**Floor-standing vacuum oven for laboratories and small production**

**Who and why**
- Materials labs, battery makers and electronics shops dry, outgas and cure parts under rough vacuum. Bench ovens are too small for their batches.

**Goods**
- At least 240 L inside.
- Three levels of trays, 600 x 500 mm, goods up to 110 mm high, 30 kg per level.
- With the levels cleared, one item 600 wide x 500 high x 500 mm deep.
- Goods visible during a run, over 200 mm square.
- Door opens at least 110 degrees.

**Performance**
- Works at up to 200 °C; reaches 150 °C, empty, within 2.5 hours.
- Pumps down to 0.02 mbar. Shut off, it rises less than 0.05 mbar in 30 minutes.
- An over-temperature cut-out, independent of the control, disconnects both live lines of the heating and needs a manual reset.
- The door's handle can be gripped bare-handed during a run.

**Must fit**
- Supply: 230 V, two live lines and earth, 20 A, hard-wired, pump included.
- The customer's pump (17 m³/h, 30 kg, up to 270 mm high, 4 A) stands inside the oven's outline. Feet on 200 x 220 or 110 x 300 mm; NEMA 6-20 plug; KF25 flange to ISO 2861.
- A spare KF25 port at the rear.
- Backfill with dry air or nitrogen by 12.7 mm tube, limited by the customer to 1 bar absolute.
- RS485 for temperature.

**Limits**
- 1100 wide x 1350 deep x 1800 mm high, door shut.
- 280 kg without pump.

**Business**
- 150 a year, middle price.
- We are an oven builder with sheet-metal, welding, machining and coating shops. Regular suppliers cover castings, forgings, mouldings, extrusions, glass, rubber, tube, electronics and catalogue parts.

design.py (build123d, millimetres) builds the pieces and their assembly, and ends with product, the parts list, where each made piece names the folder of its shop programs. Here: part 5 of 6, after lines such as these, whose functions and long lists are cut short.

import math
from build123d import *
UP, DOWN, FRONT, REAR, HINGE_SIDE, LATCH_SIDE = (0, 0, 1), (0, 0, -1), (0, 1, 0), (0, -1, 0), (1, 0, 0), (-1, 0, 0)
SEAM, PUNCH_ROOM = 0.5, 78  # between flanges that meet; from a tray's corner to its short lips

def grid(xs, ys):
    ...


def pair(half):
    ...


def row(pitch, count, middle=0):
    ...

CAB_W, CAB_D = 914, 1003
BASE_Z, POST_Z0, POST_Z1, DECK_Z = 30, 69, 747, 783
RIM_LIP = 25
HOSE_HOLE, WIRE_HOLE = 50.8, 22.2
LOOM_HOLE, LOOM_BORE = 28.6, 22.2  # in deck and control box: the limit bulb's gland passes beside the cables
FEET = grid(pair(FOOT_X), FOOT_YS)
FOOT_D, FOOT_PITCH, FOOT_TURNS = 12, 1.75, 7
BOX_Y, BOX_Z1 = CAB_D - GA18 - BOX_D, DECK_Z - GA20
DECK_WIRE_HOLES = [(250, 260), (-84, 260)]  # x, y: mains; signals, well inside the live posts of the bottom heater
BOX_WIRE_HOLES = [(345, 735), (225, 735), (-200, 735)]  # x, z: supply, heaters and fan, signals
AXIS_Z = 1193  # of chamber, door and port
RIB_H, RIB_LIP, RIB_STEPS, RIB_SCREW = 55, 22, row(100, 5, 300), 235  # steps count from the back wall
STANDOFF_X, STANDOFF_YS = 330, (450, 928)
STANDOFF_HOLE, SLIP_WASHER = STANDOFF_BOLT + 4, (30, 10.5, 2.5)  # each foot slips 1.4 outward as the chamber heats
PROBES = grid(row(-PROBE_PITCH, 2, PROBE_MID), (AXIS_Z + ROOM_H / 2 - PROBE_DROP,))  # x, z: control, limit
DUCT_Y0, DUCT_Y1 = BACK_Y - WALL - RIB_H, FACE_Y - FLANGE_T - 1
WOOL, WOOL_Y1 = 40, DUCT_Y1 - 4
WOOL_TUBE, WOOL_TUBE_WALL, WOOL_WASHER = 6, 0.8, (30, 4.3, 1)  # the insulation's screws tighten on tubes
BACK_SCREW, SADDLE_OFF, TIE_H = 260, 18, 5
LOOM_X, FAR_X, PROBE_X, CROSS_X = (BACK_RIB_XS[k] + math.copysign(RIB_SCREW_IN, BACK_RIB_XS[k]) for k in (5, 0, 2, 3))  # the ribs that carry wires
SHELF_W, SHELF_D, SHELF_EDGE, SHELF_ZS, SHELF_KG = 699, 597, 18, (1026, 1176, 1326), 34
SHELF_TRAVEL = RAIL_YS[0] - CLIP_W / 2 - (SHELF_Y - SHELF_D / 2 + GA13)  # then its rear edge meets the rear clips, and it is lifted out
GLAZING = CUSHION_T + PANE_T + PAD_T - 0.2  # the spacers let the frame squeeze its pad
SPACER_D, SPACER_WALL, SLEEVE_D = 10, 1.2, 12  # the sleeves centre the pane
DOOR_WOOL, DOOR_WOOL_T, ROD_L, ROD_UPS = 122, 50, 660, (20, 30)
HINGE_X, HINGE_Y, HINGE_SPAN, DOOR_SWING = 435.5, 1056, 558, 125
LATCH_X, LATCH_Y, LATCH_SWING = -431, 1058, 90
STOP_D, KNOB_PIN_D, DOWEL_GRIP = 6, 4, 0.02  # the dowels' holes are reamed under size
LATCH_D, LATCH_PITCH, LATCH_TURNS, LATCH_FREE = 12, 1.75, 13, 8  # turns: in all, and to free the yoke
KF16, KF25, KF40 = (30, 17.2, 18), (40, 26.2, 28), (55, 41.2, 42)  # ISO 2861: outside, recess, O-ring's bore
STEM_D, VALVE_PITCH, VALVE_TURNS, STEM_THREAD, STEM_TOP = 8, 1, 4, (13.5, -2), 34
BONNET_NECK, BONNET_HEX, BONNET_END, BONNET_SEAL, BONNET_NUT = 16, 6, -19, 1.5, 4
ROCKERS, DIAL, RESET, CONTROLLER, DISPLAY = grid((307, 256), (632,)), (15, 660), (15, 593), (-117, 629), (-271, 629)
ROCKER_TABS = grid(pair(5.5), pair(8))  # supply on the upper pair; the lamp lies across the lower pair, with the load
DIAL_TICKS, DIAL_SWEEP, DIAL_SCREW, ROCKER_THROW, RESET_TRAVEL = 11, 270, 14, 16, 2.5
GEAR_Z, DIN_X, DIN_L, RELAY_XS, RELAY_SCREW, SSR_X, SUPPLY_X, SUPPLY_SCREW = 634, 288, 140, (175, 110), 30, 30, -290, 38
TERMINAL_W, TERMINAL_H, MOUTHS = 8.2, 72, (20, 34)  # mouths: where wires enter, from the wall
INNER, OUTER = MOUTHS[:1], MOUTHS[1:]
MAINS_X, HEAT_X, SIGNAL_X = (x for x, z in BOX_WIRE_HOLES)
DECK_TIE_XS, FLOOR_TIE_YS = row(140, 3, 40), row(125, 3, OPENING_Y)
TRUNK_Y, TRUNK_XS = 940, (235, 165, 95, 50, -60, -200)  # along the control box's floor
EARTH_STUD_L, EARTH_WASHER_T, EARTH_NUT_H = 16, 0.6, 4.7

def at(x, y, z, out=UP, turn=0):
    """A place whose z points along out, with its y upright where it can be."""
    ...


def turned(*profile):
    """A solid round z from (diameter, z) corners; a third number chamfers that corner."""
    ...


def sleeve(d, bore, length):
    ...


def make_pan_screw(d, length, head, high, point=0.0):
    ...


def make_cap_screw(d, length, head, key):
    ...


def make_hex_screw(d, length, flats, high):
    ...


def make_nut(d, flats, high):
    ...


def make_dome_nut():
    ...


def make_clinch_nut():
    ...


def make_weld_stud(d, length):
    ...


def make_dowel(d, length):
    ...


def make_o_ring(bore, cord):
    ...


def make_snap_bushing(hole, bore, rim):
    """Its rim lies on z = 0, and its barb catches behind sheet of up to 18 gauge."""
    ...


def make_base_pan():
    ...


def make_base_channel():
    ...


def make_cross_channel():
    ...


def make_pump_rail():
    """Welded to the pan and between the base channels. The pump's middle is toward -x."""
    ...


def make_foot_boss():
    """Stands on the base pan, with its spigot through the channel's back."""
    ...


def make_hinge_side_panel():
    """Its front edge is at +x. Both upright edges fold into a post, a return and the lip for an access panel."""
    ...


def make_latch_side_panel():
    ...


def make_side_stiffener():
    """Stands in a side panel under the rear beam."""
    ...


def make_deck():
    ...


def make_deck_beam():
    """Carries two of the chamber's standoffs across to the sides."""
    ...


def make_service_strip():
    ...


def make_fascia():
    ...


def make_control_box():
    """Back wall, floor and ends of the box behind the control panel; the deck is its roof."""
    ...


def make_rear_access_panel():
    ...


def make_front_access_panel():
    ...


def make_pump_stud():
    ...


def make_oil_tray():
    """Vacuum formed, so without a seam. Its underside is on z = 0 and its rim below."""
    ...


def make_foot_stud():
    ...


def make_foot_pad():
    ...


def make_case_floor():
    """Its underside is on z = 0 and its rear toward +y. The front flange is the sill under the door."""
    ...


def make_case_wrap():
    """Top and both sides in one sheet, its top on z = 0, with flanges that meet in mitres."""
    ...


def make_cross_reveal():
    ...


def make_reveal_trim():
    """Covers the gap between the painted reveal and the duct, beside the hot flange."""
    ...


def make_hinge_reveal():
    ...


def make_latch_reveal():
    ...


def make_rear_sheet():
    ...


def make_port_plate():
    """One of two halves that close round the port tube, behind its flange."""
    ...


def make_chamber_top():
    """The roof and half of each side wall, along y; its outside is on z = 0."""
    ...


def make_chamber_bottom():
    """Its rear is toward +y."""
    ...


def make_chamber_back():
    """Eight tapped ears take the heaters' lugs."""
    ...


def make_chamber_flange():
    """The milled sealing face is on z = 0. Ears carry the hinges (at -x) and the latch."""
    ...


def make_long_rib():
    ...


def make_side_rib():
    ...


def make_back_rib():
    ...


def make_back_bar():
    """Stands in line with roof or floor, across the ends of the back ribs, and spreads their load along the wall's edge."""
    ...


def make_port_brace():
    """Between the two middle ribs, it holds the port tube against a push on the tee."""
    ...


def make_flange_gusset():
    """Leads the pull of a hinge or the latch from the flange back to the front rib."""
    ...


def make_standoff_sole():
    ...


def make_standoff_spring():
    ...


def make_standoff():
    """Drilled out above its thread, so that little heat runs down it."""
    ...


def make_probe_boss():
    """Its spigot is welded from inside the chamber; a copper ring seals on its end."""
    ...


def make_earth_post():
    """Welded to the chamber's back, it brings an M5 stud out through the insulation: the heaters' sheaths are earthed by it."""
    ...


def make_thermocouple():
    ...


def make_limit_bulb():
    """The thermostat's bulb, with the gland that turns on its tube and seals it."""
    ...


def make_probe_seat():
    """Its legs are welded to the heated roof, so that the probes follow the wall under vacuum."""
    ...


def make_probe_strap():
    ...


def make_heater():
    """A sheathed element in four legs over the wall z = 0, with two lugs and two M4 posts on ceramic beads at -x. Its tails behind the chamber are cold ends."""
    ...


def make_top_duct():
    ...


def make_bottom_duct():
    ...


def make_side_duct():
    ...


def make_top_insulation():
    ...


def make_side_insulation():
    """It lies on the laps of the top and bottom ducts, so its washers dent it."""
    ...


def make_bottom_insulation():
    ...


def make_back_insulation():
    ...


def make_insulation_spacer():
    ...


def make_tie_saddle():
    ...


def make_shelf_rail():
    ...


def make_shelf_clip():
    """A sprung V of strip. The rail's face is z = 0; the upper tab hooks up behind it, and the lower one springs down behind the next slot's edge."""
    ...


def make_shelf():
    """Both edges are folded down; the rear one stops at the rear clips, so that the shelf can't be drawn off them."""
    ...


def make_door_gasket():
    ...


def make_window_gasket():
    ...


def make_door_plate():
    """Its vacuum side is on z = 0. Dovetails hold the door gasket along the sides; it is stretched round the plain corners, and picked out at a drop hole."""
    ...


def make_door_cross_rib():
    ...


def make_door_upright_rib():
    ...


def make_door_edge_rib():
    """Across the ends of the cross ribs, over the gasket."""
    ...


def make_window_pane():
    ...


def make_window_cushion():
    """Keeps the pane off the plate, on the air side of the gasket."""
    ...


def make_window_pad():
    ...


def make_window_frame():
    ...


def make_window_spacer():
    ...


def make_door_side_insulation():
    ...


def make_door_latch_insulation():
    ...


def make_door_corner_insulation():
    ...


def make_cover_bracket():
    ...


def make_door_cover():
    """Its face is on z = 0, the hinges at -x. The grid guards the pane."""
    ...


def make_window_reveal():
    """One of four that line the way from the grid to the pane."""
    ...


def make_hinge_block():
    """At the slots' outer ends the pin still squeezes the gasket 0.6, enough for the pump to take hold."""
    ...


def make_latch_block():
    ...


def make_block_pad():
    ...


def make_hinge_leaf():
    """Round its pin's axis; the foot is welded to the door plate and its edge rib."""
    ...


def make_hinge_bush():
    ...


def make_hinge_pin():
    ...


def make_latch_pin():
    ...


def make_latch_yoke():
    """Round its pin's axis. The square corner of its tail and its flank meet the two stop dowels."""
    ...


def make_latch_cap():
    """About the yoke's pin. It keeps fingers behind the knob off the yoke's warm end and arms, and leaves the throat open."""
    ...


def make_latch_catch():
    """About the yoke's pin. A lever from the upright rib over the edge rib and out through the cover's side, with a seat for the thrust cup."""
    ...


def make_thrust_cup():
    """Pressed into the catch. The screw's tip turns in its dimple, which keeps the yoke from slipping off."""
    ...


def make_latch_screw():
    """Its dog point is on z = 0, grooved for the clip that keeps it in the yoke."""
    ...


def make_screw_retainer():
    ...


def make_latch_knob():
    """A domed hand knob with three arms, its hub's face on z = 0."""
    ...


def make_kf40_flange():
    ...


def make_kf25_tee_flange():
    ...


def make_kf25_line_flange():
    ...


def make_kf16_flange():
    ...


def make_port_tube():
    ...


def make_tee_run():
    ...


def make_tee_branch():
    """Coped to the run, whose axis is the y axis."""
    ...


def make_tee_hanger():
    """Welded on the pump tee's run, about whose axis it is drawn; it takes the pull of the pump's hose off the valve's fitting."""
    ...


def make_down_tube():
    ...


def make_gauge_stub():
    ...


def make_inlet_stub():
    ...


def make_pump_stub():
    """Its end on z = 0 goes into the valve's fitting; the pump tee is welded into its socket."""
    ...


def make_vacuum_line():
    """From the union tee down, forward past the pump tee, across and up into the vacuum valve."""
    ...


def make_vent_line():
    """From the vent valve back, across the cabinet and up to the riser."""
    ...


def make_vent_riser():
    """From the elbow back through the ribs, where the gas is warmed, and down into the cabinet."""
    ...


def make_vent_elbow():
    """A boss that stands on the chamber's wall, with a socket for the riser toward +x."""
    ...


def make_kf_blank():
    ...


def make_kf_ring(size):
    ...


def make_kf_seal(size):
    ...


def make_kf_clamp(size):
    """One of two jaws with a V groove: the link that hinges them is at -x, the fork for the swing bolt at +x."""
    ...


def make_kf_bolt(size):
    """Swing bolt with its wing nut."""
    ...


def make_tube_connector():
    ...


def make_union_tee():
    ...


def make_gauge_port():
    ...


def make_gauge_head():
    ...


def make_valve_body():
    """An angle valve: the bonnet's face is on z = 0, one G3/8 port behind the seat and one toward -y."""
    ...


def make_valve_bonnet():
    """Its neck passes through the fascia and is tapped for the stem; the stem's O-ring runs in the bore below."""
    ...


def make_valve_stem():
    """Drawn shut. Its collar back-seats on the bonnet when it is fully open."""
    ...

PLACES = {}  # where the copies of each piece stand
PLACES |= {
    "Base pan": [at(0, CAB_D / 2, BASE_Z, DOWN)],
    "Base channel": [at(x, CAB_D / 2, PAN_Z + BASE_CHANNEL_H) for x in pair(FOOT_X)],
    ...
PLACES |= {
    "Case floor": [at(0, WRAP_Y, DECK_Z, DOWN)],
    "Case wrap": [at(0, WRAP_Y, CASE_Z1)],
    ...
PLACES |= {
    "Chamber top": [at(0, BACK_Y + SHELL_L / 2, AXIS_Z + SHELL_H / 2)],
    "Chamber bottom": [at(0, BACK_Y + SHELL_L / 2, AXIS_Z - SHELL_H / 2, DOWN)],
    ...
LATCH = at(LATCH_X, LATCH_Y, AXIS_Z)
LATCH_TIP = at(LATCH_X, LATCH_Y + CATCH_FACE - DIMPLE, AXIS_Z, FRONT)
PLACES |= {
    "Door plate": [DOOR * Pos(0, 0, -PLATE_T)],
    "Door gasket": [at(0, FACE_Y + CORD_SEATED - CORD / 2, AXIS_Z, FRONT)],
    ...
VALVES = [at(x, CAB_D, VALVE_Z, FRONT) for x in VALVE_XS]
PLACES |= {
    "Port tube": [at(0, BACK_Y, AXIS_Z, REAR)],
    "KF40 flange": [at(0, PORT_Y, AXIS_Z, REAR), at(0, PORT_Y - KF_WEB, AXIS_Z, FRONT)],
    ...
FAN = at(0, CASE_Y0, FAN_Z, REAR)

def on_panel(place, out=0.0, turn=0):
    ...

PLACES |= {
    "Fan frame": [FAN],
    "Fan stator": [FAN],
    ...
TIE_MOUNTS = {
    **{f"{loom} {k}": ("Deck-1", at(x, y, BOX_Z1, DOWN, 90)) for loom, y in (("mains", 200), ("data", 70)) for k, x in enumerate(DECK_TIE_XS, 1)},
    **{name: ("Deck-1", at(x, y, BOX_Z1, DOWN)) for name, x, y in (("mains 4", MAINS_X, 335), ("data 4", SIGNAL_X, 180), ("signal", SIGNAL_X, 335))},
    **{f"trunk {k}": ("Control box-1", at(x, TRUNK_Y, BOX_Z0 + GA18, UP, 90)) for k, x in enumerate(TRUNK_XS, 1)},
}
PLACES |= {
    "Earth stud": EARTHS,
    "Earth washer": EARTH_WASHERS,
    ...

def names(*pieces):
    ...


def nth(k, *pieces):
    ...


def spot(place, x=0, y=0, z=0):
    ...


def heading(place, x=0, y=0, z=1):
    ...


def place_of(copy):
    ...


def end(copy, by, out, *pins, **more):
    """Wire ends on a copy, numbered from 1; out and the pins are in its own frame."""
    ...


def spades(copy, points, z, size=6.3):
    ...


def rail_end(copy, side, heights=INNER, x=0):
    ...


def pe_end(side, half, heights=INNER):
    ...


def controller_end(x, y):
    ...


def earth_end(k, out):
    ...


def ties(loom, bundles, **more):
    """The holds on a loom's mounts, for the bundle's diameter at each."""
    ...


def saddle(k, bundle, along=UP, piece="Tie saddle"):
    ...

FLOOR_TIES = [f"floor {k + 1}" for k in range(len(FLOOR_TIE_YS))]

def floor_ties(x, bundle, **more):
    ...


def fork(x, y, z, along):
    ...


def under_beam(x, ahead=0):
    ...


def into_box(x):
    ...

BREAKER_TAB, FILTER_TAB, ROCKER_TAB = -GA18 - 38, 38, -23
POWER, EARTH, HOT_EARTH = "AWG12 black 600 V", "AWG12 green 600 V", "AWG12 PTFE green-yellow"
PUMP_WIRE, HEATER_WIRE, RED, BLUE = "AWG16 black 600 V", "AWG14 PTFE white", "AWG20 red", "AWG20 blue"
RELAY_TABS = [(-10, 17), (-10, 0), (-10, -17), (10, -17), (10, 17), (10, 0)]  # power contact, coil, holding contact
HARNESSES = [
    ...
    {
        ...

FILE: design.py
        "ends": {
            "pe": pe_end(-1, 1, MOUTHS), "pe 2": pe_end(-1, -1),
            **{net: rail_end(f"Terminal-{k}", -1, MOUTHS if k < 5 else OUTER) for k, net in enumerate(("l1", "l2", "lc", "nc", "h1", "h2"), 1)},
            **{f"fuse {k}": rail_end(block, -1) for k, block in enumerate(names("Fuse terminal", "Pump fuse terminal"), 1)},
            "k1": spades("Power relay-1", RELAY_TABS, 37), "k2": spades("Power relay-2", RELAY_TABS[:4], 37),
            "ssr": end("Solid state relay-1", "screw", REAR, (-12.7, -30, 16.5), (12.7, -30, 16.5)),
            "supply": end("Power supply-1", "ferrule", FRONT, *[(x, 25.5, 18) for x in (20, 10, 0)]),
            "outlet": end("Pump outlet-1", "screw", DOWN, (-8, 4, -28), (8, 4, -28), (0, -10, -28)),
            "power": spades("Rocker housing-1", ROCKER_TABS, ROCKER_TAB), "pump": spades("Rocker housing-2", ROCKER_TABS[::2], ROCKER_TAB),
            "limit": spades("Thermostat-1", grid(pair(16), (-10,)), -33), "reset": spades("Reset body-1", grid((0,), pair(4)), -30, 2.8),
            "controller": controller_end(-20, -14), "panel": earth_end(2, REAR),
        },
        "holds": {"a": fork(DIN_X, 905, 563, FRONT), **ties("trunk", (14, 14, 12, 10, 6, 4.5))},
        "runs": [
            ["a", *[f"trunk {k + 1}" for k in range(len(TRUNK_XS))], "supply"],
            *[["a", name] for name in ("pe", "pe 2", "l1", "l2", "lc", "nc", "h1", "h2", "fuse 1", "fuse 2", "fuse 3", "fuse 4")],
            ["trunk 1", "k1"], ["trunk 2", "k2"], ["trunk 3", "ssr"], ["trunk 4", [5, 912, 600], "outlet"],
            {"via": ["a", [365, 945, 580], [360, 935, 640], "power"], "cover": "ties"}, {"via": ["trunk 3", [95, 950, 680], [50, 925, 700], "limit"], "cover": "ties"},
            ["trunk 1", [205, 945, 630], [250, 935, 680], "pump"], ["trunk 1", [150, 975, 590], [160, 955, 640], "panel"],
            ["trunk 4", [-20, 975, 585], [-25, 940, 630], "reset"], ["trunk 5", [-190, 905, 575], [-180, 875, 620], "controller"],
        ],
        "wires": [
            ["L1", "l1.1", "k1.1", POWER, 15.2], ["K1", "k1.2", "ssr.1", POWER, 15.2], ["H1", "ssr.2", "h1.1", POWER, 15.2],
            ["L2", "l2.1", "k2.1", POWER, 15.2], ["H2", "k2.2", "h2.1", POWER, 15.2],
            ["L1", "l1.2", "fuse 3.1", POWER, 4], ["P1", "pump.1", "outlet.1", PUMP_WIRE, 4], ["L2", "l2.2", "fuse 4.1", POWER, 4], ["P2", "pump.2", "outlet.2", PUMP_WIRE, 4],
            ["PE", "pe.1", "outlet.3", EARTH], ["PE", "pe.2", "panel.1", EARTH], ["PE", "pe 2.1", "supply.3", "AWG18 green"],
            ["F1", "fuse 1.1", "power.2", RED, 0.3], ["LC", "power.1", "lc.1", RED, 0.3], ["F2", "fuse 2.1", "power.4", BLUE, 0.3], ["NC", "power.3", "nc.1", BLUE, 0.3],
            ["LC", "lc.2", "limit.1", RED, 0.2], ["LC", "limit.1", "supply.1", RED, 0.1], ["LIMIT", "limit.2", "reset.1", RED, 0.1], ["LIMIT", "limit.2", "k1.5", RED, 0.1],
            ["RUN", "reset.2", "k1.6", RED, 0.1], ["RUN", "k1.6", "k2.3", RED, 0.1], ["RUN", "k2.3", "k1.3", RED, 0.1], ["RUN", "k1.3", "controller.1", RED, 0.1],
            ["NC", "nc.2", "k1.4", BLUE, 0.2], ["NC", "k1.4", "k2.4", BLUE, 0.2], ["NC", "k2.4", "controller.2", BLUE, 0.1], ["NC", "controller.2", "supply.2", BLUE, 0.1],
        ],
    },
    {
        "name": "Relay drive", "after": "Outlet screw-1",
        "ends": {"controller": controller_end(-20, 14), "ssr": end("Solid state relay-1", "screw", FRONT, (-12.7, 30, 16.5), (12.7, 30, 16.5))},
        "runs": [{"via": ["controller", [-80, 880, 735], [10, 880, 745], "ssr"], "cover": "grey sleeve"}],
        "wires": [["HEAT+", "controller.1", "ssr.1", "AWG22 orange 600 V", 0.02], ["HEAT-", "controller.2", "ssr.2", "AWG22 white 600 V", 0.02]],
    },
    {
        "name": "Display supply", "after": "Outlet screw-1",
        "ends": {"supply": end("Power supply-1", "ferrule", FRONT, (-20, 25.5, 18), (-10, 25.5, 18)), "board": {"board": "Display board-1", "ref": "J1"}},
        "runs": [{"via": ["supply", [-365, 905, 575], [-365, 950, 610], "board"], "cover": "grey sleeve"}],
        "wires": [["+24V", "supply.1", "board.1", "AWG22 red 600 V", 0.2], ["GND", "supply.2", "board.2", "AWG22 black 600 V", 0.2]],
    },
    {
        "name": "Signal loom", "after": "Outlet screw-1",
        "ends": {
            "probe": end("Thermocouple-1", "lead", UP, (0, 0, 20)), "input": controller_end(20, 14), "port": controller_end(0, 14),
            "socket": end("Data socket-1", "solder", DOWN, (-2.8, 1.4, -9), (2.8, 1.4, -9)),
            "gauge": end("Gauge head-1", "M8 4", DOWN, (0, 0, -85), row=UP, after="Vacuum line-1"), "board": {"board": "Display board-1", "ref": "J2", "fitted_in_place": True},
        },
        "holds": {
            "middle": saddle(10, 3), "lower": saddle(5, 3), **ties("data", [4] * 4), **ties("signal", [6]), **floor_ties(SIGNAL_X, 8),
            "a": fork(SIGNAL_X, 480, 735, FRONT), "b": fork(SIGNAL_X + 10, 885, 725, HINGE_SIDE),
        },
        "runs": [
            ["probe", [-96, 243, 1450], [-86, 275, 1280], "middle", "lower", [*DECK_WIRE_HOLES[1], 800], [*DECK_WIRE_HOLES[1], 765], [-150, 275, 745], "signal", under_beam(SIGNAL_X), "a"],
            ["socket", "data 3", "data 2", "data 1", "data 4", "signal"], ["gauge", "a"], ["a", *FLOOR_TIES, *into_box(SIGNAL_X), "b"],
            ["b", [-90, 940, 745], [-100, 885, 700], "input"], ["b", [-70, 955, 725], [-70, 895, 690], "port"], ["b", [-160, 955, 710], [-290, 950, 720], "board"],
        ],
        "cables": [
            {"kind": "2x0.22 PTFE thermocouple cable, type K", "d": 3, "from": "probe", "to": "input", "cores": [["TC+", "1", "1", "green", 0.001], ["TC-", "2", "2", "white", 0.001]]},
            {"kind": "2x0.22 twisted pair cable", "d": 3.6, "from": "socket", "to": "port", "cores": [["A", "1", "1", "white", 0.05], ["B", "2", "2", "brown", 0.05]]},
            {
                "kind": "4x0.14 cable", "d": 4, "from": "gauge", "to": "board",
                "cores": [[net, str(k), str(k), colour, 0.05] for k, (net, colour) in enumerate((("VIN", "brown"), ("SIGNAL", "white"), ("GND", "blue"), ("RETURN", "black")), 1)],
            },
        ],
    },
]

# Free lengths between the ends and holds of each harness. Each branch to the control panel has a loop, so that the panel can be tipped out face down
CUTS = {
    "Supply leads": {"field to grip": 166, "grip to a": 85, "a to earth": 115, "a to b": 175, "b to breaker 1": 68, "b to breaker 2": 80},
    "B1 link": {"a to b": 100},
    "B2 link": {"a to b": 100},
    "Mains loom": {
        "filter to a": 41, "earth to a": 120, "a to mains 1": 230, "mains 1 to mains 2": 145, "mains 2 to mains 3": 145, "mains 3 to mains 4": 245,
        "mains 4 to floor 1": 245, "floor 1 to floor 2": 130, "floor 2 to floor 3": 130, "floor 3 to b": 135, "b to pe": 41, "b to l1": 40, "b to l2": 43,
    },
    "L1 fuse link": {"a to b": 80},
    "L2 fuse link": {"a to b": 95},
    "Pump feed": {"fuse 1 to a": 47, "fuse 2 to a": 47, "a to switch": 260},
    "Heater loom": {
        "a to h1": 56, "a to h2": 52, "a to lc": 70, "a to nc": 60, "a to pe": 90,
        "a to floor 3": 145, "floor 3 to floor 2": 130, "floor 2 to floor 1": 130, "floor 1 to b": 405,
        "b to corner 1": 100, "corner 1 to middle": 265, "middle to c": 150, "c to corner 2": 145, "b to earth": 110, "b to chamber": 200, "c to fan": 105,
        "corner 1 to low": 215, "low to corner 3": 355, "corner 2 to high": 210, "high to over": 136, "over to corner 4": 210,
        "corner 1 to post 2b": 120, "corner 1 to post 3a": 195, "corner 2 to post 3b": 195, "corner 2 to post 1a": 120,
        "corner 3 to post 2a": 115, "corner 3 to post 4b": 170, "corner 4 to post 1b": 115, "corner 4 to post 4a": 170,
    },
    "PE wrap link": {"a to b": 375},
    "PE rear sheet link": {"a to b": 220},
    "Fan cord": {"fan to grip": 88, "grip to plug": 130},
    "Control loom": {
        "a to trunk 1": 74, "trunk 1 to trunk 2": 73, "trunk 2 to trunk 3": 75, "trunk 3 to trunk 4": 47, "trunk 4 to trunk 5": 115,
        "trunk 5 to trunk 6": 145, "trunk 6 to supply": 140, "a to pe": 66, "a to pe 2": 77, "a to l1": 60, "a to l2": 54, "a to lc": 49, "a to nc": 46,
        "a to h1": 38, "a to h2": 40, "a to fuse 1": 60, "a to fuse 2": 65, "a to fuse 3": 64, "a to fuse 4": 70, "a to power": 240,
        "trunk 1 to pump": 235, "trunk 1 to panel": 235, "trunk 1 to k1": 140, "trunk 2 to k2": 125, "trunk 3 to ssr": 130, "trunk 3 to limit": 260,
        "trunk 4 to reset": 205, "trunk 4 to outlet": 135, "trunk 5 to controller": 290,
    },
    "Relay drive": {"controller to ssr": 300},
    "Display supply": {"supply to board": 300},
    "Signal loom": {
        "probe to middle": 315, "middle to lower": 265, "lower to signal": 345, "signal to a": 160, "gauge to a": 300,
        "socket to data 3": 190, "data 3 to data 2": 145, "data 2 to data 1": 145, "data 1 to data 4": 170, "data 4 to signal": 160,
        "a to floor 1": 80, "floor 1 to floor 2": 130, "floor 2 to floor 3": 130, "floor 3 to b": 125, "b to input": 270, "b to port": 290, "b to board": 320,
    },
}


def cut_to_length(harness):
    """Writes each free length in behind the end or hold at which it starts."""
    runs = []
    for run in harness["runs"]:
        run, via = run if isinstance(run, dict) else {"via": run}, []
        stops = [stop for stop in run["via"] if isinstance(stop, str)]
        lengths = {a: CUTS.get(harness["name"], {}).get(f"{a} to {b}", 0) for a, b in zip(stops, stops[1:])}
        for stop in run["via"]:
            via += [stop, lengths[stop]] if stop in stops[:-1] else [stop]
        runs.append({**run, "via": via})
    return {**harness, "runs": runs}


# The sleeved capillary lies in the signal loom's ties, 80 from the nearest live post, and ends in a loop behind the control panel
CAPILLARY_X, CAPILLARY_Y = PROBE_X - SADDLE_OFF - 3, DUCT_Y0 - WOOL - TIE_H - 1.5
CAPILLARY = [
    (spot(place_of("Limit bulb-1"), z=20), REAR), ([PROBES[1][0], 246, 1455], DOWN), ([CAPILLARY_X, CAPILLARY_Y, AXIS_Z], DOWN), ([CAPILLARY_X, CAPILLARY_Y, AXIS_Z - BACK_SCREW], DOWN),
    ([CAPILLARY_X - 3, DECK_WIRE_HOLES[1][1], DECK_Z], DOWN), ([SIGNAL_X + 6, 335, 772], FRONT), (under_beam(SIGNAL_X + 8), FRONT),
    *[([SIGNAL_X + 6, y, 772], FRONT) for y in FLOOR_TIE_YS], ([SIGNAL_X + 7, BOX_Y, BOX_WIRE_HOLES[2][1]], FRONT),
    ([-60, 915, 720], HINGE_SIDE), ([90, 925, 690], DOWN), (spot(place_of("Thermostat-1"), z=-30), FRONT),
]


# ---------------------------------------------------------------- Bodies, joins and joints


def join(how, these, those):
    """Shares the copies of one piece, or of a list, out evenly among those of another."""
    these, those = (names(side) if isinstance(side, str) else side for side in (these, those))
    count = max(len(these), len(those))
    return [[these[k * len(these) // count], those[k * len(those) // count], how] for k in range(count)]


SIDES = names("Hinge side panel", "Latch side panel")
HALVES = names("Chamber top", "Chamber bottom")
RAIL_BLOCKS = names("Earth terminal", "Terminal", "Fuse terminal", "Pump fuse terminal", "End stop")
VALVE_NAMES, ROCKER_NAMES = ("vacuum valve", "vent valve"), ("power switch", "pump switch")
SHELF_NAMES, FOOT_NAMES = ("lower shelf", "middle shelf", "upper shelf"), [f"foot {k + 1}" for k in range(len(FEET))]

BODIES = {
    "frame": ["Base pan-1"],
    "door": names(
        "Door plate", "Door gasket", "Door cross rib", "Door upright rib", "Door edge rib", "Cover bracket", "Hinge leaf", "Hinge bush", "Latch catch", "Thrust cup",
        "Window gasket", "Window cushion", "Window pane", "Window pad", "Window frame", "Window stud", "Window spacer", "Window nut",
        "Door latch insulation", "Door side insulation", "Door corner insulation", "Tie rod", "Tie rod washer", "Tie rod nut", "Spacer sleeve", "Door cover", "Window reveal", "Cover screw",
    ),
    "yoke": names("Latch yoke", "Latch cap", "Latch pin", "Latch nut"),
    "latch knob": names("Latch screw", "Screw retainer", "Latch knob", "Knob pin"),
    "fan rotor": names("Fan rotor"),
    "limit dial": names("Thermostat spindle", "Dial knob"),
    "reset button": names("Reset button"),
    **{name: nth(k, "Valve stem", "Stem seal", "Valve disc", "Disc pin", "Valve knob", "Knob set screw") for k, name in enumerate(VALVE_NAMES, 1)},
    **{name: nth(k, "Rocker") for k, name in enumerate(ROCKER_NAMES, 1)},
    **{name: nth(k, "Shelf") for k, name in enumerate(SHELF_NAMES, 1)},
    **{name: nth(k, "Foot stud", "Foot pad") for k, name in enumerate(FOOT_NAMES, 1)},
}

WELDS = [
    # Chamber and tubes: TIG, unbroken and vacuum tight
    ("Chamber top", "Chamber bottom"), ("Chamber back", HALVES), ("Chamber flange", HALVES), (names("Probe boss", "Port tube"), "Chamber back"),
    ("Vent elbow", "Chamber bottom"), ("Vent riser", "Vent elbow"),
    ("KF40 flange", nth(1, "Port tube", "Tee run")), ("Tee branch", "Tee run"), ("KF25 tee flange", nth(1, "Tee run", "Tee branch") + nth(2, "Tee run", "Tee branch")),
    ("Pump stub", ["Tee run-2"]), ("KF25 line flange", "Down tube"), ("KF16 flange", names("Vent riser", "Vent line", "Gauge stub")),
    # Ribs and what else stands on door and chamber: TIG stitches, unbroken at the ribs' corners, ends and crossings
    ("Door plate", names("Door cross rib", "Door upright rib", "Door edge rib", "Cover bracket", "Hinge leaf", "Latch catch")),
    *[("Door cross rib", [rib]) for rib in names("Door upright rib", "Door edge rib")],
    ("Hinge leaf", ["Door edge rib-1"]), ("Latch catch", nth(2, "Door edge rib", "Door upright rib")),
    ("Long rib", HALVES), ("Back rib", "Chamber back"), *[(piece, [half]) for piece in ("Side rib", "Shelf rail") for half in HALVES],
    *[(names("Long rib")[a:][: len(RIB_STEPS)], names("Side rib")[b:][: len(RIB_STEPS)]) for a, b in grid(*[(0, len(RIB_STEPS))] * 2)],
    ("Back bar", "Chamber back"), *[("Back rib", [bar]) for bar in names("Back bar")], ("Probe seat", "Chamber top"), ("Tee hanger", ["Tee run-2"]),
    ("Standoff sole", "Chamber bottom"), ("Standoff", "Standoff sole"), ("Earth post", "Chamber back"),
    ("Standoff sole", [f"Long rib-{k}" for k in (len(RIB_STEPS) + 1, 2 * len(RIB_STEPS))] * 2), ("Port brace", ["Port tube-1", "Back rib-3", "Back rib-4"]),
    ("Flange gusset", HALVES[::-1] + HALVES), ("Flange gusset", "Chamber flange"), ("Flange gusset", [f"Side rib-{k * len(RIB_STEPS)}" for k in (1, 2)]),
    # Studs: capacitor discharge
    ("Door plate", "Window stud"), ("Inlet cover stud", "Service strip"), ("Earth stud", names("Service strip", "Control panel", "Case wrap", "Rear sheet")),
    # Cabinet: TIG stitches
    (names("Foot boss", "Base channel", "Cross channel", "Pump rail"), "Base pan"), ("Foot boss", "Base channel"), ("Side stiffener", SIDES),
    *[("Pump rail", [side]) for side in names("Base channel")],
    *[(SIDES, piece) for piece in ("Base pan", "Deck", "Service strip", "Fascia")], ("Deck beam", "Deck"), ("Control box", "Deck"), ("Control box", "Fascia"),
    # Reveals: spot welds
    ("Cross reveal", names("Case floor", "Case wrap")), ("Hinge reveal", "Case wrap"), ("Latch reveal", "Case wrap"), ("Window reveal", "Door cover"),
]
PRESSED = [
    ("Pump stud", names("Pump rail") * 4), ("Hanger nut", "Control box"), ("Rear panel nut", SIDES[::-1]), ("Front panel nut", SIDES[::-1]), ("Control panel nut", "Fascia"), ("Fan nut", "Rear sheet"),
    ("Floor nut", "Case floor"), ("Wrap nut", "Case wrap"), ("Disc pin", "Valve stem"),
    ("Hinge bush", "Hinge leaf"), ("Thrust cup", "Latch catch"), ("Stop dowel", "Latch block"), ("Knob pin", "Latch screw"), ("Dial knob", "Thermostat spindle"),
]
SNAPPED = [
    ("Hose bushing", names("Rear access panel", "Rear access panel", "Deck")),
    ("Wire bushing", names("Deck") * len(DECK_WIRE_HOLES) + names("Control box") * len(BOX_WIRE_HOLES)),
    ("Inlet cover bushing", "Inlet cover"), ("Cord bushing", "Rear sheet"), ("Rocker housing", "Control panel"), ("Shelf clip", "Shelf rail"),
    (RAIL_BLOCKS, "DIN rail"), ("Screw retainer", "Latch screw"), ("Door gasket", "Door plate"),
]
SWAGED = [  # by the fittings' ferrules
    (names("Down tube", "Gauge stub", "Vacuum line"), "Union tee"),
    (names("Pump stub", "Vent line"), "End connector"), (names("Vacuum line", "Inlet stub"), "Side connector"),
]
CLAMPED = {
    "KF40": names("KF40 flange"),
    "KF25": ["KF25 tee flange-1", "KF blank-1", "KF25 tee flange-3", "KF blank-2", "KF25 tee flange-2", "KF25 line flange-1"],
    "KF16": names("KF16 flange", "Gauge port"),
}
JOINS = [
    *[each for how, pairs in (("weld", WELDS), ("press", PRESSED), ("snap", SNAPPED), ("crimp", SWAGED)) for two in pairs for each in join(how, *two)],
    *join("rests", "Oil tray", "Base pan"),
    *join("clamp", "Controller clamp", "Controller"),
    *[each for size, flanges in CLAMPED.items() for jaw in ("clamp", "clamp jaw") for each in join("clamp", f"{size} {jaw}", flanges)],
    *join("glue", "Controller window", "Controller"),
    *[[mount, host, "glue"] for mount, (host, place) in zip(names("Tie mount"), TIE_MOUNTS.values())],  # self-adhesive
    *join("glue", "Display lens", "Display bezel"),
    *join("glue", "Latch cap", "Latch yoke"),
    *join("solder", "Display key", "Display board"),
]


def joint(name, kind, moves, place, axis, span=None, on="frame", **more):
    return {"name": name, "type": kind, "on": on, "moves": moves, "at": spot(place), "axis": axis, **({"range": span} if span else {}), **more}


UNSCREWED = {"latch screw": 360 * LATCH_FREE}
UNLATCHED = {**UNSCREWED, "latch": LATCH_SWING}
VALVE_OPEN = 360 * VALVE_TURNS
JOINTS = [
    joint("door", "hinge", "door", at(HINGE_X, HINGE_Y, AXIS_Z), DOWN, (0, DOOR_SWING), after=UNLATCHED, holds_by="hand"),
    joint("latch", "hinge", "yoke", LATCH, UP, (0, LATCH_SWING), after=UNSCREWED, holds_by="hand"),
    joint("latch screw", "screw", "latch knob", LATCH_TIP, FRONT, (0, 360 * LATCH_TURNS), on="yoke", pitch=LATCH_PITCH),
    *[joint(name, "screw", name, valve, FRONT, (0, VALVE_OPEN), pitch=VALVE_PITCH) for name, valve in zip(VALVE_NAMES, VALVES)],
    *[joint(name, "slide", name, shelf, FRONT, (0, SHELF_TRAVEL), after={**UNLATCHED, "door": DOOR_SWING}, lifts_off=True) for name, shelf in zip(SHELF_NAMES, PLACES["Shelf"])],
    joint("fan", "hinge", "fan rotor", FAN, REAR),
    joint("limit dial", "hinge", "limit dial", on_panel(DIAL), REAR, (0, DIAL_SWEEP), holds_by=names("Thermostat spindle", "Thermostat")),
    *[joint(name, "hinge", name, PLACES["Rocker"][k - 1], HINGE_SIDE, (0, ROCKER_THROW), holds_by=nth(k, "Rocker", "Rocker housing")) for k, name in enumerate(ROCKER_NAMES, 1)],
    joint("reset", "slide", "reset button", on_panel(RESET), REAR, (0, RESET_TRAVEL)),
    *[joint(name, "screw", name, foot, UP, (0, 360 * FOOT_TURNS), pitch=FOOT_PITCH) for name, foot in zip(FOOT_NAMES, PLACES["Foot stud"])],
]
STOPS = [
    {"joint": "door", "at": DOOR_SWING, "between": ["Hinge leaf-1", "Hinge block-1"]},
    {"joint": "latch", "at": LATCH_SWING, "between": ["Latch yoke-1", "Stop dowel-1"]},
    {"joint": "latch", "at": 0, "between": ["Latch yoke-1", "Stop dowel-2"]},
    {"joint": "latch screw", "at": 0, "between": ["Latch screw-1", "Thrust cup-1"]},
    {"joint": "latch screw", "at": 360 * LATCH_TURNS, "between": ["Screw retainer-1", "Latch yoke-1"]},
    *[{"joint": name, "at": 0, "between": nth(k, "Valve disc", "Valve body")} for k, name in enumerate(VALVE_NAMES, 1)],
    *[{"joint": name, "at": VALVE_OPEN, "between": nth(k, "Valve stem", "Valve bonnet")} for k, name in enumerate(VALVE_NAMES, 1)],
    *[{"joint": name, "at": SHELF_TRAVEL, "between": nth(k, "Shelf", "Shelf clip")} for k, name in enumerate(SHELF_NAMES, 1)],
    {"joint": "reset", "at": RESET_TRAVEL, "between": ["Reset button-1", "Reset body-1"]},
]


# ---------------------------------------------------------------- Order of assembly


def put(what, way=None, travel=60, **more):
    """One step, for the copies of a piece, a list of copies or a @group."""
    listed = what if isinstance(what, list) else [what] if what[0] == "@" else names(what)
    return [{"put": listed, **({"from": way, "travel": travel} if way else {}), **more}]


def fit(piece, travel=30, way=UP, only=None):
    """A step for each side from which the piece's copies come; way is in the piece's own frame."""
    sides = {}
    for k, place in enumerate(PLACES[piece], 1):
        if only is None or k in only:
            sides.setdefault(tuple(heading(place, *way)), []).append(f"{piece}-{k}")
    return [step for side, listed in sides.items() for step in put(listed, side, travel)]


def reach_in(what, way, travel, down=330, aside=0):
    """Fitted inside the cabinet, through its front opening."""
    return put(what, path=[[travel * v for v in way], *[[aside, 0, 0]] * bool(aside), [0, 0, -down], [0, CAB_D + 100, 0]])


def singly(listed, way, travel):
    return [step for name in listed for step in put([name], way, travel)]


def group(name, *steps):
    return [{"group": name, "steps": sum(steps, [])}]


def earth_point(k):
    return [step for piece in ("Earth stud", "Earth washer", "Earth nut") for step in fit(piece, only=[k])]


def kf_seal(size, k, way):
    return put(nth(k, f"{size} ring", f"{size} seal"), way, 15)


def kf_close(size, k):
    place = PLACES[f"{size} clamp"][k - 1]
    return [step for part, way in (("clamp", FRONT), ("clamp jaw", REAR), ("bolt", HINGE_SIDE)) for step in put([f"{size} {part}-{k}"], heading(place, *way), 60)]


def tee_steps(k, inlet):
    """Welds a tee, and blanks its far end off."""
    welded = put(nth(k, "Tee run")) + put(nth(k, "Tee branch"), DOWN) + fit("KF25 tee flange", only=[2 * k - 1, 2 * k]) + put([inlet], FRONT)
    return welded + kf_seal("KF25", k, REAR) + put(nth(k, "KF blank"), REAR) + kf_close("KF25", k)


def side_steps(k, name, nuts):
    steps = put([SIDES[k - 1]]), fit("Side stiffener", 40, DOWN, [k]), fit("Rear panel nut", only=nuts), fit("Front panel nut", only=nuts)
    return group(name, *steps) + put(f"@{name}", UP)


def valve_steps(k, name):
    stem = group(f"{name} stem", put(nth(k, "Valve stem")), put(nth(k, "Stem seal"), FRONT), put(nth(k, "Valve disc"), REAR), fit("Disc pin", only=[k]), put(nth(k, "Valve bonnet"), FRONT, 70))
    fittings = fit("End connector", only=[k]) + fit("Side connector", only=[k])
    return stem + group(name, put(nth(k, "Valve body")), put(nth(k, "Bonnet seal"), FRONT), put(f"@{name} stem", FRONT), fittings) + put(f"@{name}", REAR)


LIP_GAPS = row(CAB_D - RIM_LIP - PUNCH_ROOM, 2, CAB_D / 2)  # where the beams go in over the deck's lips
CABINET_STEPS = [
    put("Base pan"), fit("Foot boss"), fit("Base channel", 60), fit("Cross channel", 60),
    *[group(f"pump rail {k}", put(nth(k, "Pump rail")), put(names("Pump stud")[k - 1 :: 2], DOWN)) + put(f"@pump rail {k}", UP) for k in (1, 2)],
    fit("Pump washer"), fit("Pump nut"),
    side_steps(1, "hinge side", (3, 4)), side_steps(2, "latch side", (1, 2)),
    put("Service strip", REAR), fit("Inlet cover stud"), earth_point(1), earth_point(7),
    group("fascia", put("Fascia"), fit("Control panel nut")), put("@fascia", FRONT),
    group("control box", put("Control box"), fit("Hanger nut")), put("@control box", REAR),
    group("deck", put("Deck"), *[put([beam], path=[(0, gap - y, 0), (0, 0, -60)]) for beam, y, gap in zip(names("Deck beam"), STANDOFF_YS, LIP_GAPS)]), put("@deck", UP),
    *[put(nth(k, "Foot stud", "Foot pad"), DOWN) for k in range(1, len(FEET) + 1)],
    fit("Wire bushing", only=[1, 2]), reach_in(names("Wire bushing")[2:], REAR, 30), fit("Hose bushing", only=[3]),
    *[valve_steps(k, name) for k, name in enumerate(VALVE_NAMES, 1)],
    fit("Valve nut", 50), fit("Valve knob"), fit("Knob set screw"), fit("Inlet stub"),
    group("pump tee", tee_steps(2, "Pump stub-1"), put("Tee hanger", UP)), reach_in("@pump tee", REAR, 30, 190), reach_in("Hanger screw", REAR, 30, aside=-80),
    group("vent line", put("Vent line"), put(["KF16 flange-2"], UP)), put("@vent line", path=[(0, -30, 0), (36, 0, -230), (0, CAB_D, 0)]), kf_seal("KF16", 1, UP),
]
LATCH_SIDE_RIBS = names("Side rib")[len(RIB_STEPS) :]
CHAMBER_STEPS = [
    # The latch side's ribs are strung on the riser, so that its elbow can be welded all round on the bench
    group("riser", put("Vent riser"), put(["KF16 flange-1"], DOWN), singly(LATCH_SIDE_RIBS, FRONT, 500), put("Vent elbow", FRONT)),
    group(
        "chamber", put("Chamber bottom"), put("Chamber top", UP), put("Chamber back", REAR), put("Chamber flange", FRONT),
        fit("Flange gusset", 60), put("Standoff sole", DOWN), fit("Long rib", 60), fit("Side rib", 60)[:1], put("@riser", LATCH_SIDE),
        put("Standoff", DOWN), fit("Shelf rail"), fit("Probe seat"),
        fit("Port tube"), fit("Port brace", 160), fit("Probe boss"), fit("Earth post"), fit("Back rib", 60), fit("Back bar", 70), put(["KF40 flange-1"], REAR),
        fit("Side duct"), fit("Bottom duct", 260), fit("Duct screw")[1:],
    ),
    group(
        "case floor", put("Case floor"), put(["Cross reveal-1"], REAR), fit("Floor nut"), fit("Floor saddle"), fit("Floor saddle screw"),
        fit("Earth bolt"), fit("Earth bolt nut"), earth_point(5),
    ),
    put("@case floor", UP), fit("Bottom insulation"), put("@chamber", UP, 400), fit("Top duct"), fit("Duct screw")[:1],
    *[reach_in(names(piece)[::2], DOWN, 60) + reach_in(names(piece)[1::2], DOWN, 60, 90) for piece in ("Standoff washer", "Standoff spring", "Standoff bolt")],
    reach_in(["KF16 clamp-1"], FRONT, 60, aside=200), reach_in(["KF16 clamp jaw-1"], REAR, 60, aside=200),
    put(["KF16 bolt-1"], path=[(200, 0, 0), (0, 150, -330), (0, CAB_D, 0)]),
    put("Heater", REAR, 700), fit("Heater screw"), fit("Back insulation", 220), fit("Side insulation"), fit("Top insulation"), fit("Probe seal"), fit("Thermocouple", 220),
    fit("Insulation spacer", 70), fit("Insulation washer"), fit("Tie saddle"), fit("Insulation screw", 70), earth_point(6),
    group("wrap", put("Case wrap"), put(["Cross reveal-2"], REAR), put("Hinge reveal", REAR), put("Latch reveal", REAR), fit("Wrap nut"), earth_point(3)),
    put("@wrap", UP, 900), fit("Wrap screw"), put("Reveal trim", FRONT), fit("Trim screw"),
]
PLUMBING_STEPS = [
    group(
        "rear sheet", put("Rear sheet"), fit("Fan nut"), earth_point(4), put(names("Fan frame", "Fan stator", "Fan rotor"), REAR), fit("Fan guard"),
        fit("Fan screw", 60), fit("Cord bushing"),
    ),
    put("@rear sheet", REAR), fit("Rear sheet screw"), fit("Port plate", 40, HINGE_SIDE), fit("Port plate screw"),
    group("down tube", put("Down tube"), put(["KF25 line flange-1"], UP)),
    group("tee", tee_steps(1, "KF40 flange-2"), kf_seal("KF25", 3, DOWN), put("@down tube", DOWN), kf_close("KF25", 3)),
    kf_seal("KF40", 1, REAR), put("@tee", path=[(0, -8, 0), (0, 0, 200), (0, -4, 0)]), kf_close("KF40", 1),
    group("gauge", put("Gauge stub"), put(["KF16 flange-3"], FRONT), kf_seal("KF16", 2, FRONT), put(names("Gauge port", "Gauge head"), FRONT), kf_close("KF16", 2)),
    reach_in("Union tee", DOWN, 40), put("@gauge", path=[(0, 30, 0), (0, 0, -330), (0, -400, 0)]), reach_in("Vacuum line", DOWN, 40, 190),
]
ELECTRIC_STEPS = [
    reach_in(names("Tie mount")[: -len(TRUNK_XS)], DOWN, 130), put(names("Tie mount")[-len(TRUNK_XS) :], path=[(0, 0, 80), (0, 200, 0)]),
    group("wiring box", put("Wiring box"), fit("Box gland"), fit("Box gland nut")), reach_in("@wiring box", FRONT, 30), fit("Box screw"),
    reach_in("Mains filter", FRONT, 30), fit("Filter screw"), reach_in("Filter nut", FRONT, 50),
    *[reach_in(nth(k, "Breaker", "Breaker button"), FRONT, 70) for k in (1, 2)], fit("Breaker nut"),
    # The cover slides over the mains loom's free end, which is tied and made off later
    group("inlet cover", put("Inlet cover"), fit("Inlet cover bushing")), reach_in("@inlet cover", FRONT, 100), reach_in("Inlet cover nut", FRONT, 150),
    group("data port", put("Data plate"), put("Data socket", FRONT), fit("Jack screw")), put("@data port", REAR), fit("Data plate screw"),
    reach_in("Heat sink", REAR, 30), fit("Sink screw"), fit("Solid state relay", 200), fit("Relay screw"),
    fit("DIN rail", 200), fit("Power relay", 200), fit("Power supply", 200), fit("Gear screw"),
    singly(RAIL_BLOCKS, FRONT, 200), reach_in("Pump outlet", DOWN, 50), fit("Outlet screw"),
    group("display board", put("Display board"), fit("Display key")),
    group(
        "control panel", put("Control panel"), earth_point(2), *[put(nth(k, "Rocker housing", "Rocker"), FRONT) for k in (1, 2)],
        put(names("Thermostat", "Thermostat spindle"), REAR), fit("Thermostat screw"), fit("Dial knob"),
        put(names("Reset body", "Reset button"), FRONT), put("Reset nut", REAR),
        put(names("Controller", "Controller window"), FRONT, 100), put("Controller clamp", REAR, 100),
        fit("Display bezel"), fit("Display lens"), put("Board spacer", REAR), put("@display board", REAR), fit("Board screw"),
    ),
    # As the panel comes, the thermostat's bulb is led out through the control box and up through the deck
    put("@control panel", FRONT, 120), fit("Limit bulb", 230), fit("Control panel screw"), fit("Probe strap"), fit("Probe screw"),
]
DOOR_STEPS = [
    fit("Shelf clip"), put("Shelf", path=[(0, 0, SHELF_EDGE + 2), (0, 700, 0)]),
    group("door cover", put("Door cover"), singly(names("Window reveal"), REAR, 130)),
    group(
        "door", put("Door plate"), fit("Door cross rib", 80), fit("Door upright rib", 80), fit("Door edge rib", 80), put("Cover bracket", FRONT),
        put("Hinge leaf", FRONT), put("Latch catch", FRONT), fit("Window stud"), put("Hinge bush", DOWN), fit("Thrust cup"), put("Door gasket", REAR),
        *[fit(piece, 80) for piece in ("Window gasket", "Window cushion", "Window pane", "Window pad", "Window spacer", "Spacer sleeve", "Window frame", "Window nut")],
        put(names("Door latch insulation", "Door side insulation"), FRONT, 80), fit("Door corner insulation", 80),
        fit("Tie rod", ROD_L + 80), fit("Tie rod washer", 12), fit("Tie rod nut", 12), put("@door cover", FRONT, 130), fit("Cover screw"),
    ),
    fit("Block pad"), group("latch block", put("Latch block"), fit("Stop dowel")), put("@latch block", FRONT), put("Hinge block", FRONT), fit("Block screw", 80),
    put("@door", FRONT, 150), put("Hinge washer", FRONT), put("Hinge pin", UP), fit("Hinge nut"),
    put("Latch yoke", FRONT), put("Latch pin", UP, 110), fit("Latch nut"), put("Latch cap", FRONT),
    group("latch screw", put("Latch screw"), fit("Latch knob"), fit("Knob pin")), put("@latch screw", FRONT), fit("Screw retainer", 40, LATCH_SIDE),
    put("Oil tray", UP), group("rear panel", put("Rear access panel"), fit("Hose bushing", only=[1, 2])), put("@rear panel", REAR), fit("Rear panel screw"),
    fit("Front access panel"), fit("Front panel screw"),
]


def copies(name, piece):
    return [place * piece for place in PLACES[name]]


if __name__ == "__main__":
    m4_screw, tapping_screw, m5_nut = make_pan_screw(4, 8, 8, 3.1), make_pan_screw(4.2, 9.5, 8, 3.1, 3.4), make_nut(5, 8, EARTH_NUT_H)
    assembly = Compound(children=[
        *copies("Base pan", make_base_pan()),  # Base pan
        *copies("Base channel", make_base_channel()),  # Base channel
        *copies("Cross channel", make_cross_channel()),  # Cross channel
        *copies("Pump rail", make_pump_rail()),  # Pump rail
        *copies("Foot boss", make_foot_boss()),  # Foot boss
        *copies("Hinge side panel", make_hinge_side_panel()),  # Hinge side panel
        *copies("Latch side panel", make_latch_side_panel()),  # Latch side panel
        *copies("Side stiffener", make_side_stiffener()),  # Side stiffener
        *copies("Deck", make_deck()),  # Deck
        *copies("Deck beam", make_deck_beam()),  # Deck beam
        *copies("Service strip", make_service_strip()),  # Service strip
        *copies("Fascia", make_fascia()),  # Fascia
        *copies("Control box", make_control_box()),  # Control box
        *copies("Rear access panel", make_rear_access_panel()),  # Rear access panel
        *copies("Front access panel", make_front_access_panel()),  # Front access panel
        *copies("Rear panel nut", make_clinch_nut()),  # Rear panel nut
        *copies("Front panel nut", make_clinch_nut()),  # Front panel nut
        *copies("Rear panel screw", m4_screw),  # Rear panel screw
        *copies("Front panel screw", m4_screw),  # Front panel screw
        *copies("Hose bushing", make_snap_bushing(HOSE_HOLE, 41.3, 54)),  # Hose bushing
        *copies("Wire bushing", make_snap_bushing(LOOM_HOLE, LOOM_BORE, 31)),  # Wire bushing
        *copies("Pump stud", make_pump_stud()),  # Pump stud
        *copies("Pump washer", sleeve(12, 6.4, 1.6)),  # Pump washer
        *copies("Pump nut", make_nut(6, 10, 5.2)),  # Pump nut
        *copies("Oil tray", make_oil_tray()),  # Oil tray
        *copies("Foot stud", make_foot_stud()),  # Foot stud
        *copies("Foot pad", make_foot_pad()),  # Foot pad
        *copies("Case floor", make_case_floor()),  # Case floor
        *copies("Case wrap", make_case_wrap()),  # Case wrap
        *copies("Cross reveal", make_cross_reveal()),  # Cross reveal
        *copies("Hinge reveal", make_hinge_reveal()),  # Hinge reveal
        *copies("Latch reveal", make_latch_reveal()),  # Latch reveal
        *copies("Reveal trim", make_reveal_trim()),  # Reveal trim
        *copies("Trim screw", tapping_screw),  # Trim screw
        *copies("Floor nut", make_clinch_nut()),  # Floor nut
        *copies("Wrap nut", make_clinch_nut()),  # Wrap nut
        *copies("Wrap screw", make_hex_screw(4, 8, 7, 2.8)),  # Wrap screw
        *copies("Rear sheet", make_rear_sheet()),  # Rear sheet
        *copies("Rear sheet screw", m4_screw),  # Rear sheet screw
        *copies("Port plate", make_port_plate()),  # Port plate
        *copies("Port plate screw", tapping_screw),  # Port plate screw
        *copies("Chamber top", make_chamber_top()),  # Chamber top
        *copies("Chamber bottom", make_chamber_bottom()),  # Chamber bottom
        *copies("Chamber back", make_chamber_back()),  # Chamber back
        *copies("Chamber flange", make_chamber_flange()),  # Chamber flange
        *copies("Long rib", make_long_rib()),  # Long rib
        *copies("Side rib", make_side_rib()),  # Side rib
        *copies("Back rib", make_back_rib()),  # Back rib
        *copies("Back bar", make_back_bar()),  # Back bar
        *copies("Port brace", make_port_brace()),  # Port brace
        *copies("Flange gusset", make_flange_gusset()),  # Flange gusset
        *copies("Standoff sole", make_standoff_sole()),  # Standoff sole
        *copies("Standoff", make_standoff()),  # Standoff
        *copies("Standoff washer", sleeve(*SLIP_WASHER)),  # Standoff washer
        *copies("Standoff spring", make_standoff_spring()),  # Standoff spring
        *copies("Standoff bolt", make_hex_screw(10, 25, 16, 6.4)),  # Standoff bolt
        *copies("Probe boss", make_probe_boss()),  # Probe boss
        *copies("Earth post", make_earth_post()),  # Earth post
        *copies("Probe seal", sleeve(14, 10.2, 1)),  # Probe seal
        *copies("Thermocouple", make_thermocouple()),  # Thermocouple
        *copies("Limit bulb", make_limit_bulb()),  # Limit bulb
        *copies("Probe seat", make_probe_seat()),  # Probe seat
        *copies("Probe strap", make_probe_strap()),  # Probe strap
        *copies("Probe screw", make_pan_screw(3, 12, 5.6, 2.4)),  # Probe screw
        *copies("Heater", make_heater()),  # Heater
        *copies("Heater screw", m4_screw),  # Heater screw
        *copies("Top duct", make_top_duct()),  # Top duct
        *copies("Bottom duct", make_bottom_duct()),  # Bottom duct
        *copies("Side duct", make_side_duct()),  # Side duct
        *copies("Duct screw", m4_screw),  # Duct screw
        *copies("Bottom insulation", make_bottom_insulation()),  # Bottom insulation
        *copies("Top insulation", make_top_insulation()),  # Top insulation
        *copies("Side insulation", make_side_insulation()),  # Side insulation
        *copies("Back insulation", make_back_insulation()),  # Back insulation
        *copies("Insulation spacer", make_insulation_spacer()),  # Insulation spacer
        *copies("Insulation washer", sleeve(*WOOL_WASHER)),  # Insulation washer
        *copies("Tie saddle", make_tie_saddle()),  # Tie saddle
        *copies("Insulation screw", make_cap_screw(4, 50, 7, 3)),  # Insulation screw
        *copies("Shelf rail", make_shelf_rail()),  # Shelf rail
        *copies("Shelf clip", make_shelf_clip()),  # Shelf clip
        *copies("Shelf", make_shelf()),  # Shelf
        *copies("Door plate", make_door_plate()),  # Door plate
        *copies("Door gasket", make_door_gasket()),  # Door gasket
        *copies("Door cross rib", make_door_cross_rib()),  # Door cross rib
        *copies("Door upright rib", make_door_upright_rib()),  # Door upright rib
        *copies("Door edge rib", make_door_edge_rib()),  # Door edge rib
        *copies("Cover bracket", make_cover_bracket()),  # Cover bracket
        *copies("Window gasket", make_window_gasket()),  # Window gasket
        *copies("Window cushion", make_window_cushion()),  # Window cushion
        *copies("Window pane", make_window_pane()),  # Window pane
        *copies("Window pad", make_window_pad()),  # Window pad
        *copies("Window frame", make_window_frame()),  # Window frame
        *copies("Window stud", make_weld_stud(6, 25)),  # Window stud
        *copies("Window spacer", make_window_spacer()),  # Window spacer
        *copies("Spacer sleeve", sleeve(SLEEVE_D, SPACER_D, GLAZING)),  # Spacer sleeve
        *copies("Window nut", make_nut(6, 10, 5.2)),  # Window nut
        *copies("Door latch insulation", make_door_latch_insulation()),  # Door latch insulation
        *copies("Door side insulation", make_door_side_insulation()),  # Door side insulation
        *copies("Door corner insulation", make_door_corner_insulation()),  # Door corner insulation
        *copies("Tie rod", turned((0, 0), (4, 0), (4, -ROD_L), (0, -ROD_L))),  # Tie rod
        *copies("Tie rod washer", sleeve(*WOOL_WASHER)),  # Tie rod washer
        *copies("Tie rod nut", make_nut(4, 7, 4.2)),  # Tie rod nut
        *copies("Door cover", make_door_cover()),  # Door cover
        *copies("Window reveal", make_window_reveal()),  # Window reveal
        *copies("Cover screw", m4_screw),  # Cover screw
        *copies("Hinge leaf", make_hinge_leaf()),  # Hinge leaf
        *copies("Hinge bush", make_hinge_bush()),  # Hinge bush
        *copies("Hinge block", make_hinge_block()),  # Hinge block
        *copies("Hinge washer", sleeve(20, 10.5, 2)),  # Hinge washer
        *copies("Hinge pin", make_hinge_pin()),  # Hinge pin
        *copies("Hinge nut", make_dome_nut()),  # Hinge nut
        *copies("Block pad", make_block_pad()),  # Block pad
        *copies("Block screw", make_cap_screw(8, 30, 13, 6)),  # Block screw
        *copies("Latch block", make_latch_block()),  # Latch block
        *copies("Stop dowel", make_dowel(STOP_D, 20)),  # Stop dowel
        *copies("Latch catch", make_latch_catch()),  # Latch catch
        *copies("Thrust cup", make_thrust_cup()),  # Thrust cup
        *copies("Latch yoke", make_latch_yoke()),  # Latch yoke
        *copies("Latch cap", make_latch_cap()),  # Latch cap
        *copies("Latch pin", make_latch_pin()),  # Latch pin
        *copies("Latch nut", make_dome_nut()),  # Latch nut
        *copies("Latch screw", make_latch_screw()),  # Latch screw
        *copies("Screw retainer", make_screw_retainer()),  # Screw retainer
        *copies("Latch knob", make_latch_knob()),  # Latch knob
        *copies("Knob pin", make_dowel(KNOB_PIN_D, 24)),  # Knob pin
        *copies("Port tube", make_port_tube()),  # Port tube
        *copies("KF40 flange", make_kf40_flange()),  # KF40 flange
        *copies("Tee run", make_tee_run()),  # Tee run
        *copies("Tee branch", make_tee_branch()),  # Tee branch
        *copies("Tee hanger", make_tee_hanger()),  # Tee hanger
        *copies("Hanger nut", make_clinch_nut()),  # Hanger nut
        *copies("Hanger screw", m4_screw),  # Hanger screw
        *copies("KF25 tee flange", make_kf25_tee_flange()),  # KF25 tee flange
        *copies("KF25 line flange", make_kf25_line_flange()),  # KF25 line flange
        *copies("KF16 flange", make_kf16_flange()),  # KF16 flange
        *copies("KF blank", make_kf_blank()),  # KF blank
        *copies("KF40 ring", make_kf_ring(KF40)),  # KF40 ring
        *copies("KF40 seal", make_kf_seal(KF40)),  # KF40 seal
        *copies("KF40 clamp", make_kf_clamp(KF40)),  # KF40 clamp
        *copies("KF40 clamp jaw", make_kf_clamp(KF40)),  # KF40 clamp jaw
        *copies("KF40 bolt", make_kf_bolt(KF40)),  # KF40 bolt
        *copies("KF25 ring", make_kf_ring(KF25)),  # KF25 ring
        *copies("KF25 seal", make_kf_seal(KF25)),  # KF25 seal
        *copies("KF25 clamp", make_kf_clamp(KF25)),  # KF25 clamp
        *copies("KF25 clamp jaw", make_kf_clamp(KF25)),  # KF25 clamp jaw
        *copies("KF25 bolt", make_kf_bolt(KF25)),  # KF25 bolt
        *copies("KF16 ring", make_kf_ring(KF16)),  # KF16 ring
        *copies("KF16 seal", make_kf_seal(KF16)),  # KF16 seal
        *copies("KF16 clamp", make_kf_clamp(KF16)),  # KF16 clamp
        *copies("KF16 clamp jaw", make_kf_clamp(KF16)),  # KF16 clamp jaw
        *copies("KF16 bolt", make_kf_bolt(KF16)),  # KF16 bolt
        *copies("Down tube", make_down_tube()),  # Down tube
        *copies("Union tee", make_union_tee()),  # Union tee
        *copies("Gauge stub", make_gauge_stub()),  # Gauge stub
        *copies("Gauge port", make_gauge_port()),  # Gauge port
        *copies("Gauge head", make_gauge_head()),  # Gauge head
        *copies("Vacuum line", make_vacuum_line()),  # Vacuum line
        *copies("Vent line", make_vent_line()),  # Vent line
        *copies("Vent riser", make_vent_riser()),  # Vent riser
        *copies("Vent elbow", make_vent_elbow()),  # Vent elbow
        *copies("Inlet stub", make_inlet_stub()),  # Inlet stub
        *copies("Pump stub", make_pump_stub()),  # Pump stub
        *copies("End connector", make_tube_connector()),  # End connector
        *copies("Side connector", make_tube_connector()),  # Side connector
        *copies("Valve body", make_valve_body()),  # Valve body
        *copies("Bonnet seal", sleeve(26, 20.2, BONNET_SEAL)),  # Bonnet seal
        *copies("Valve bonnet", make_valve_bonnet()),  # Valve bonnet
        *copies("Valve nut", make_nut(BONNET_NECK, 19, BONNET_NUT)),  # Valve nut
        *copies("Valve stem", make_valve_stem()),  # Valve stem
        *copies("Stem seal", make_o_ring(7, 1.5)),  # Stem seal
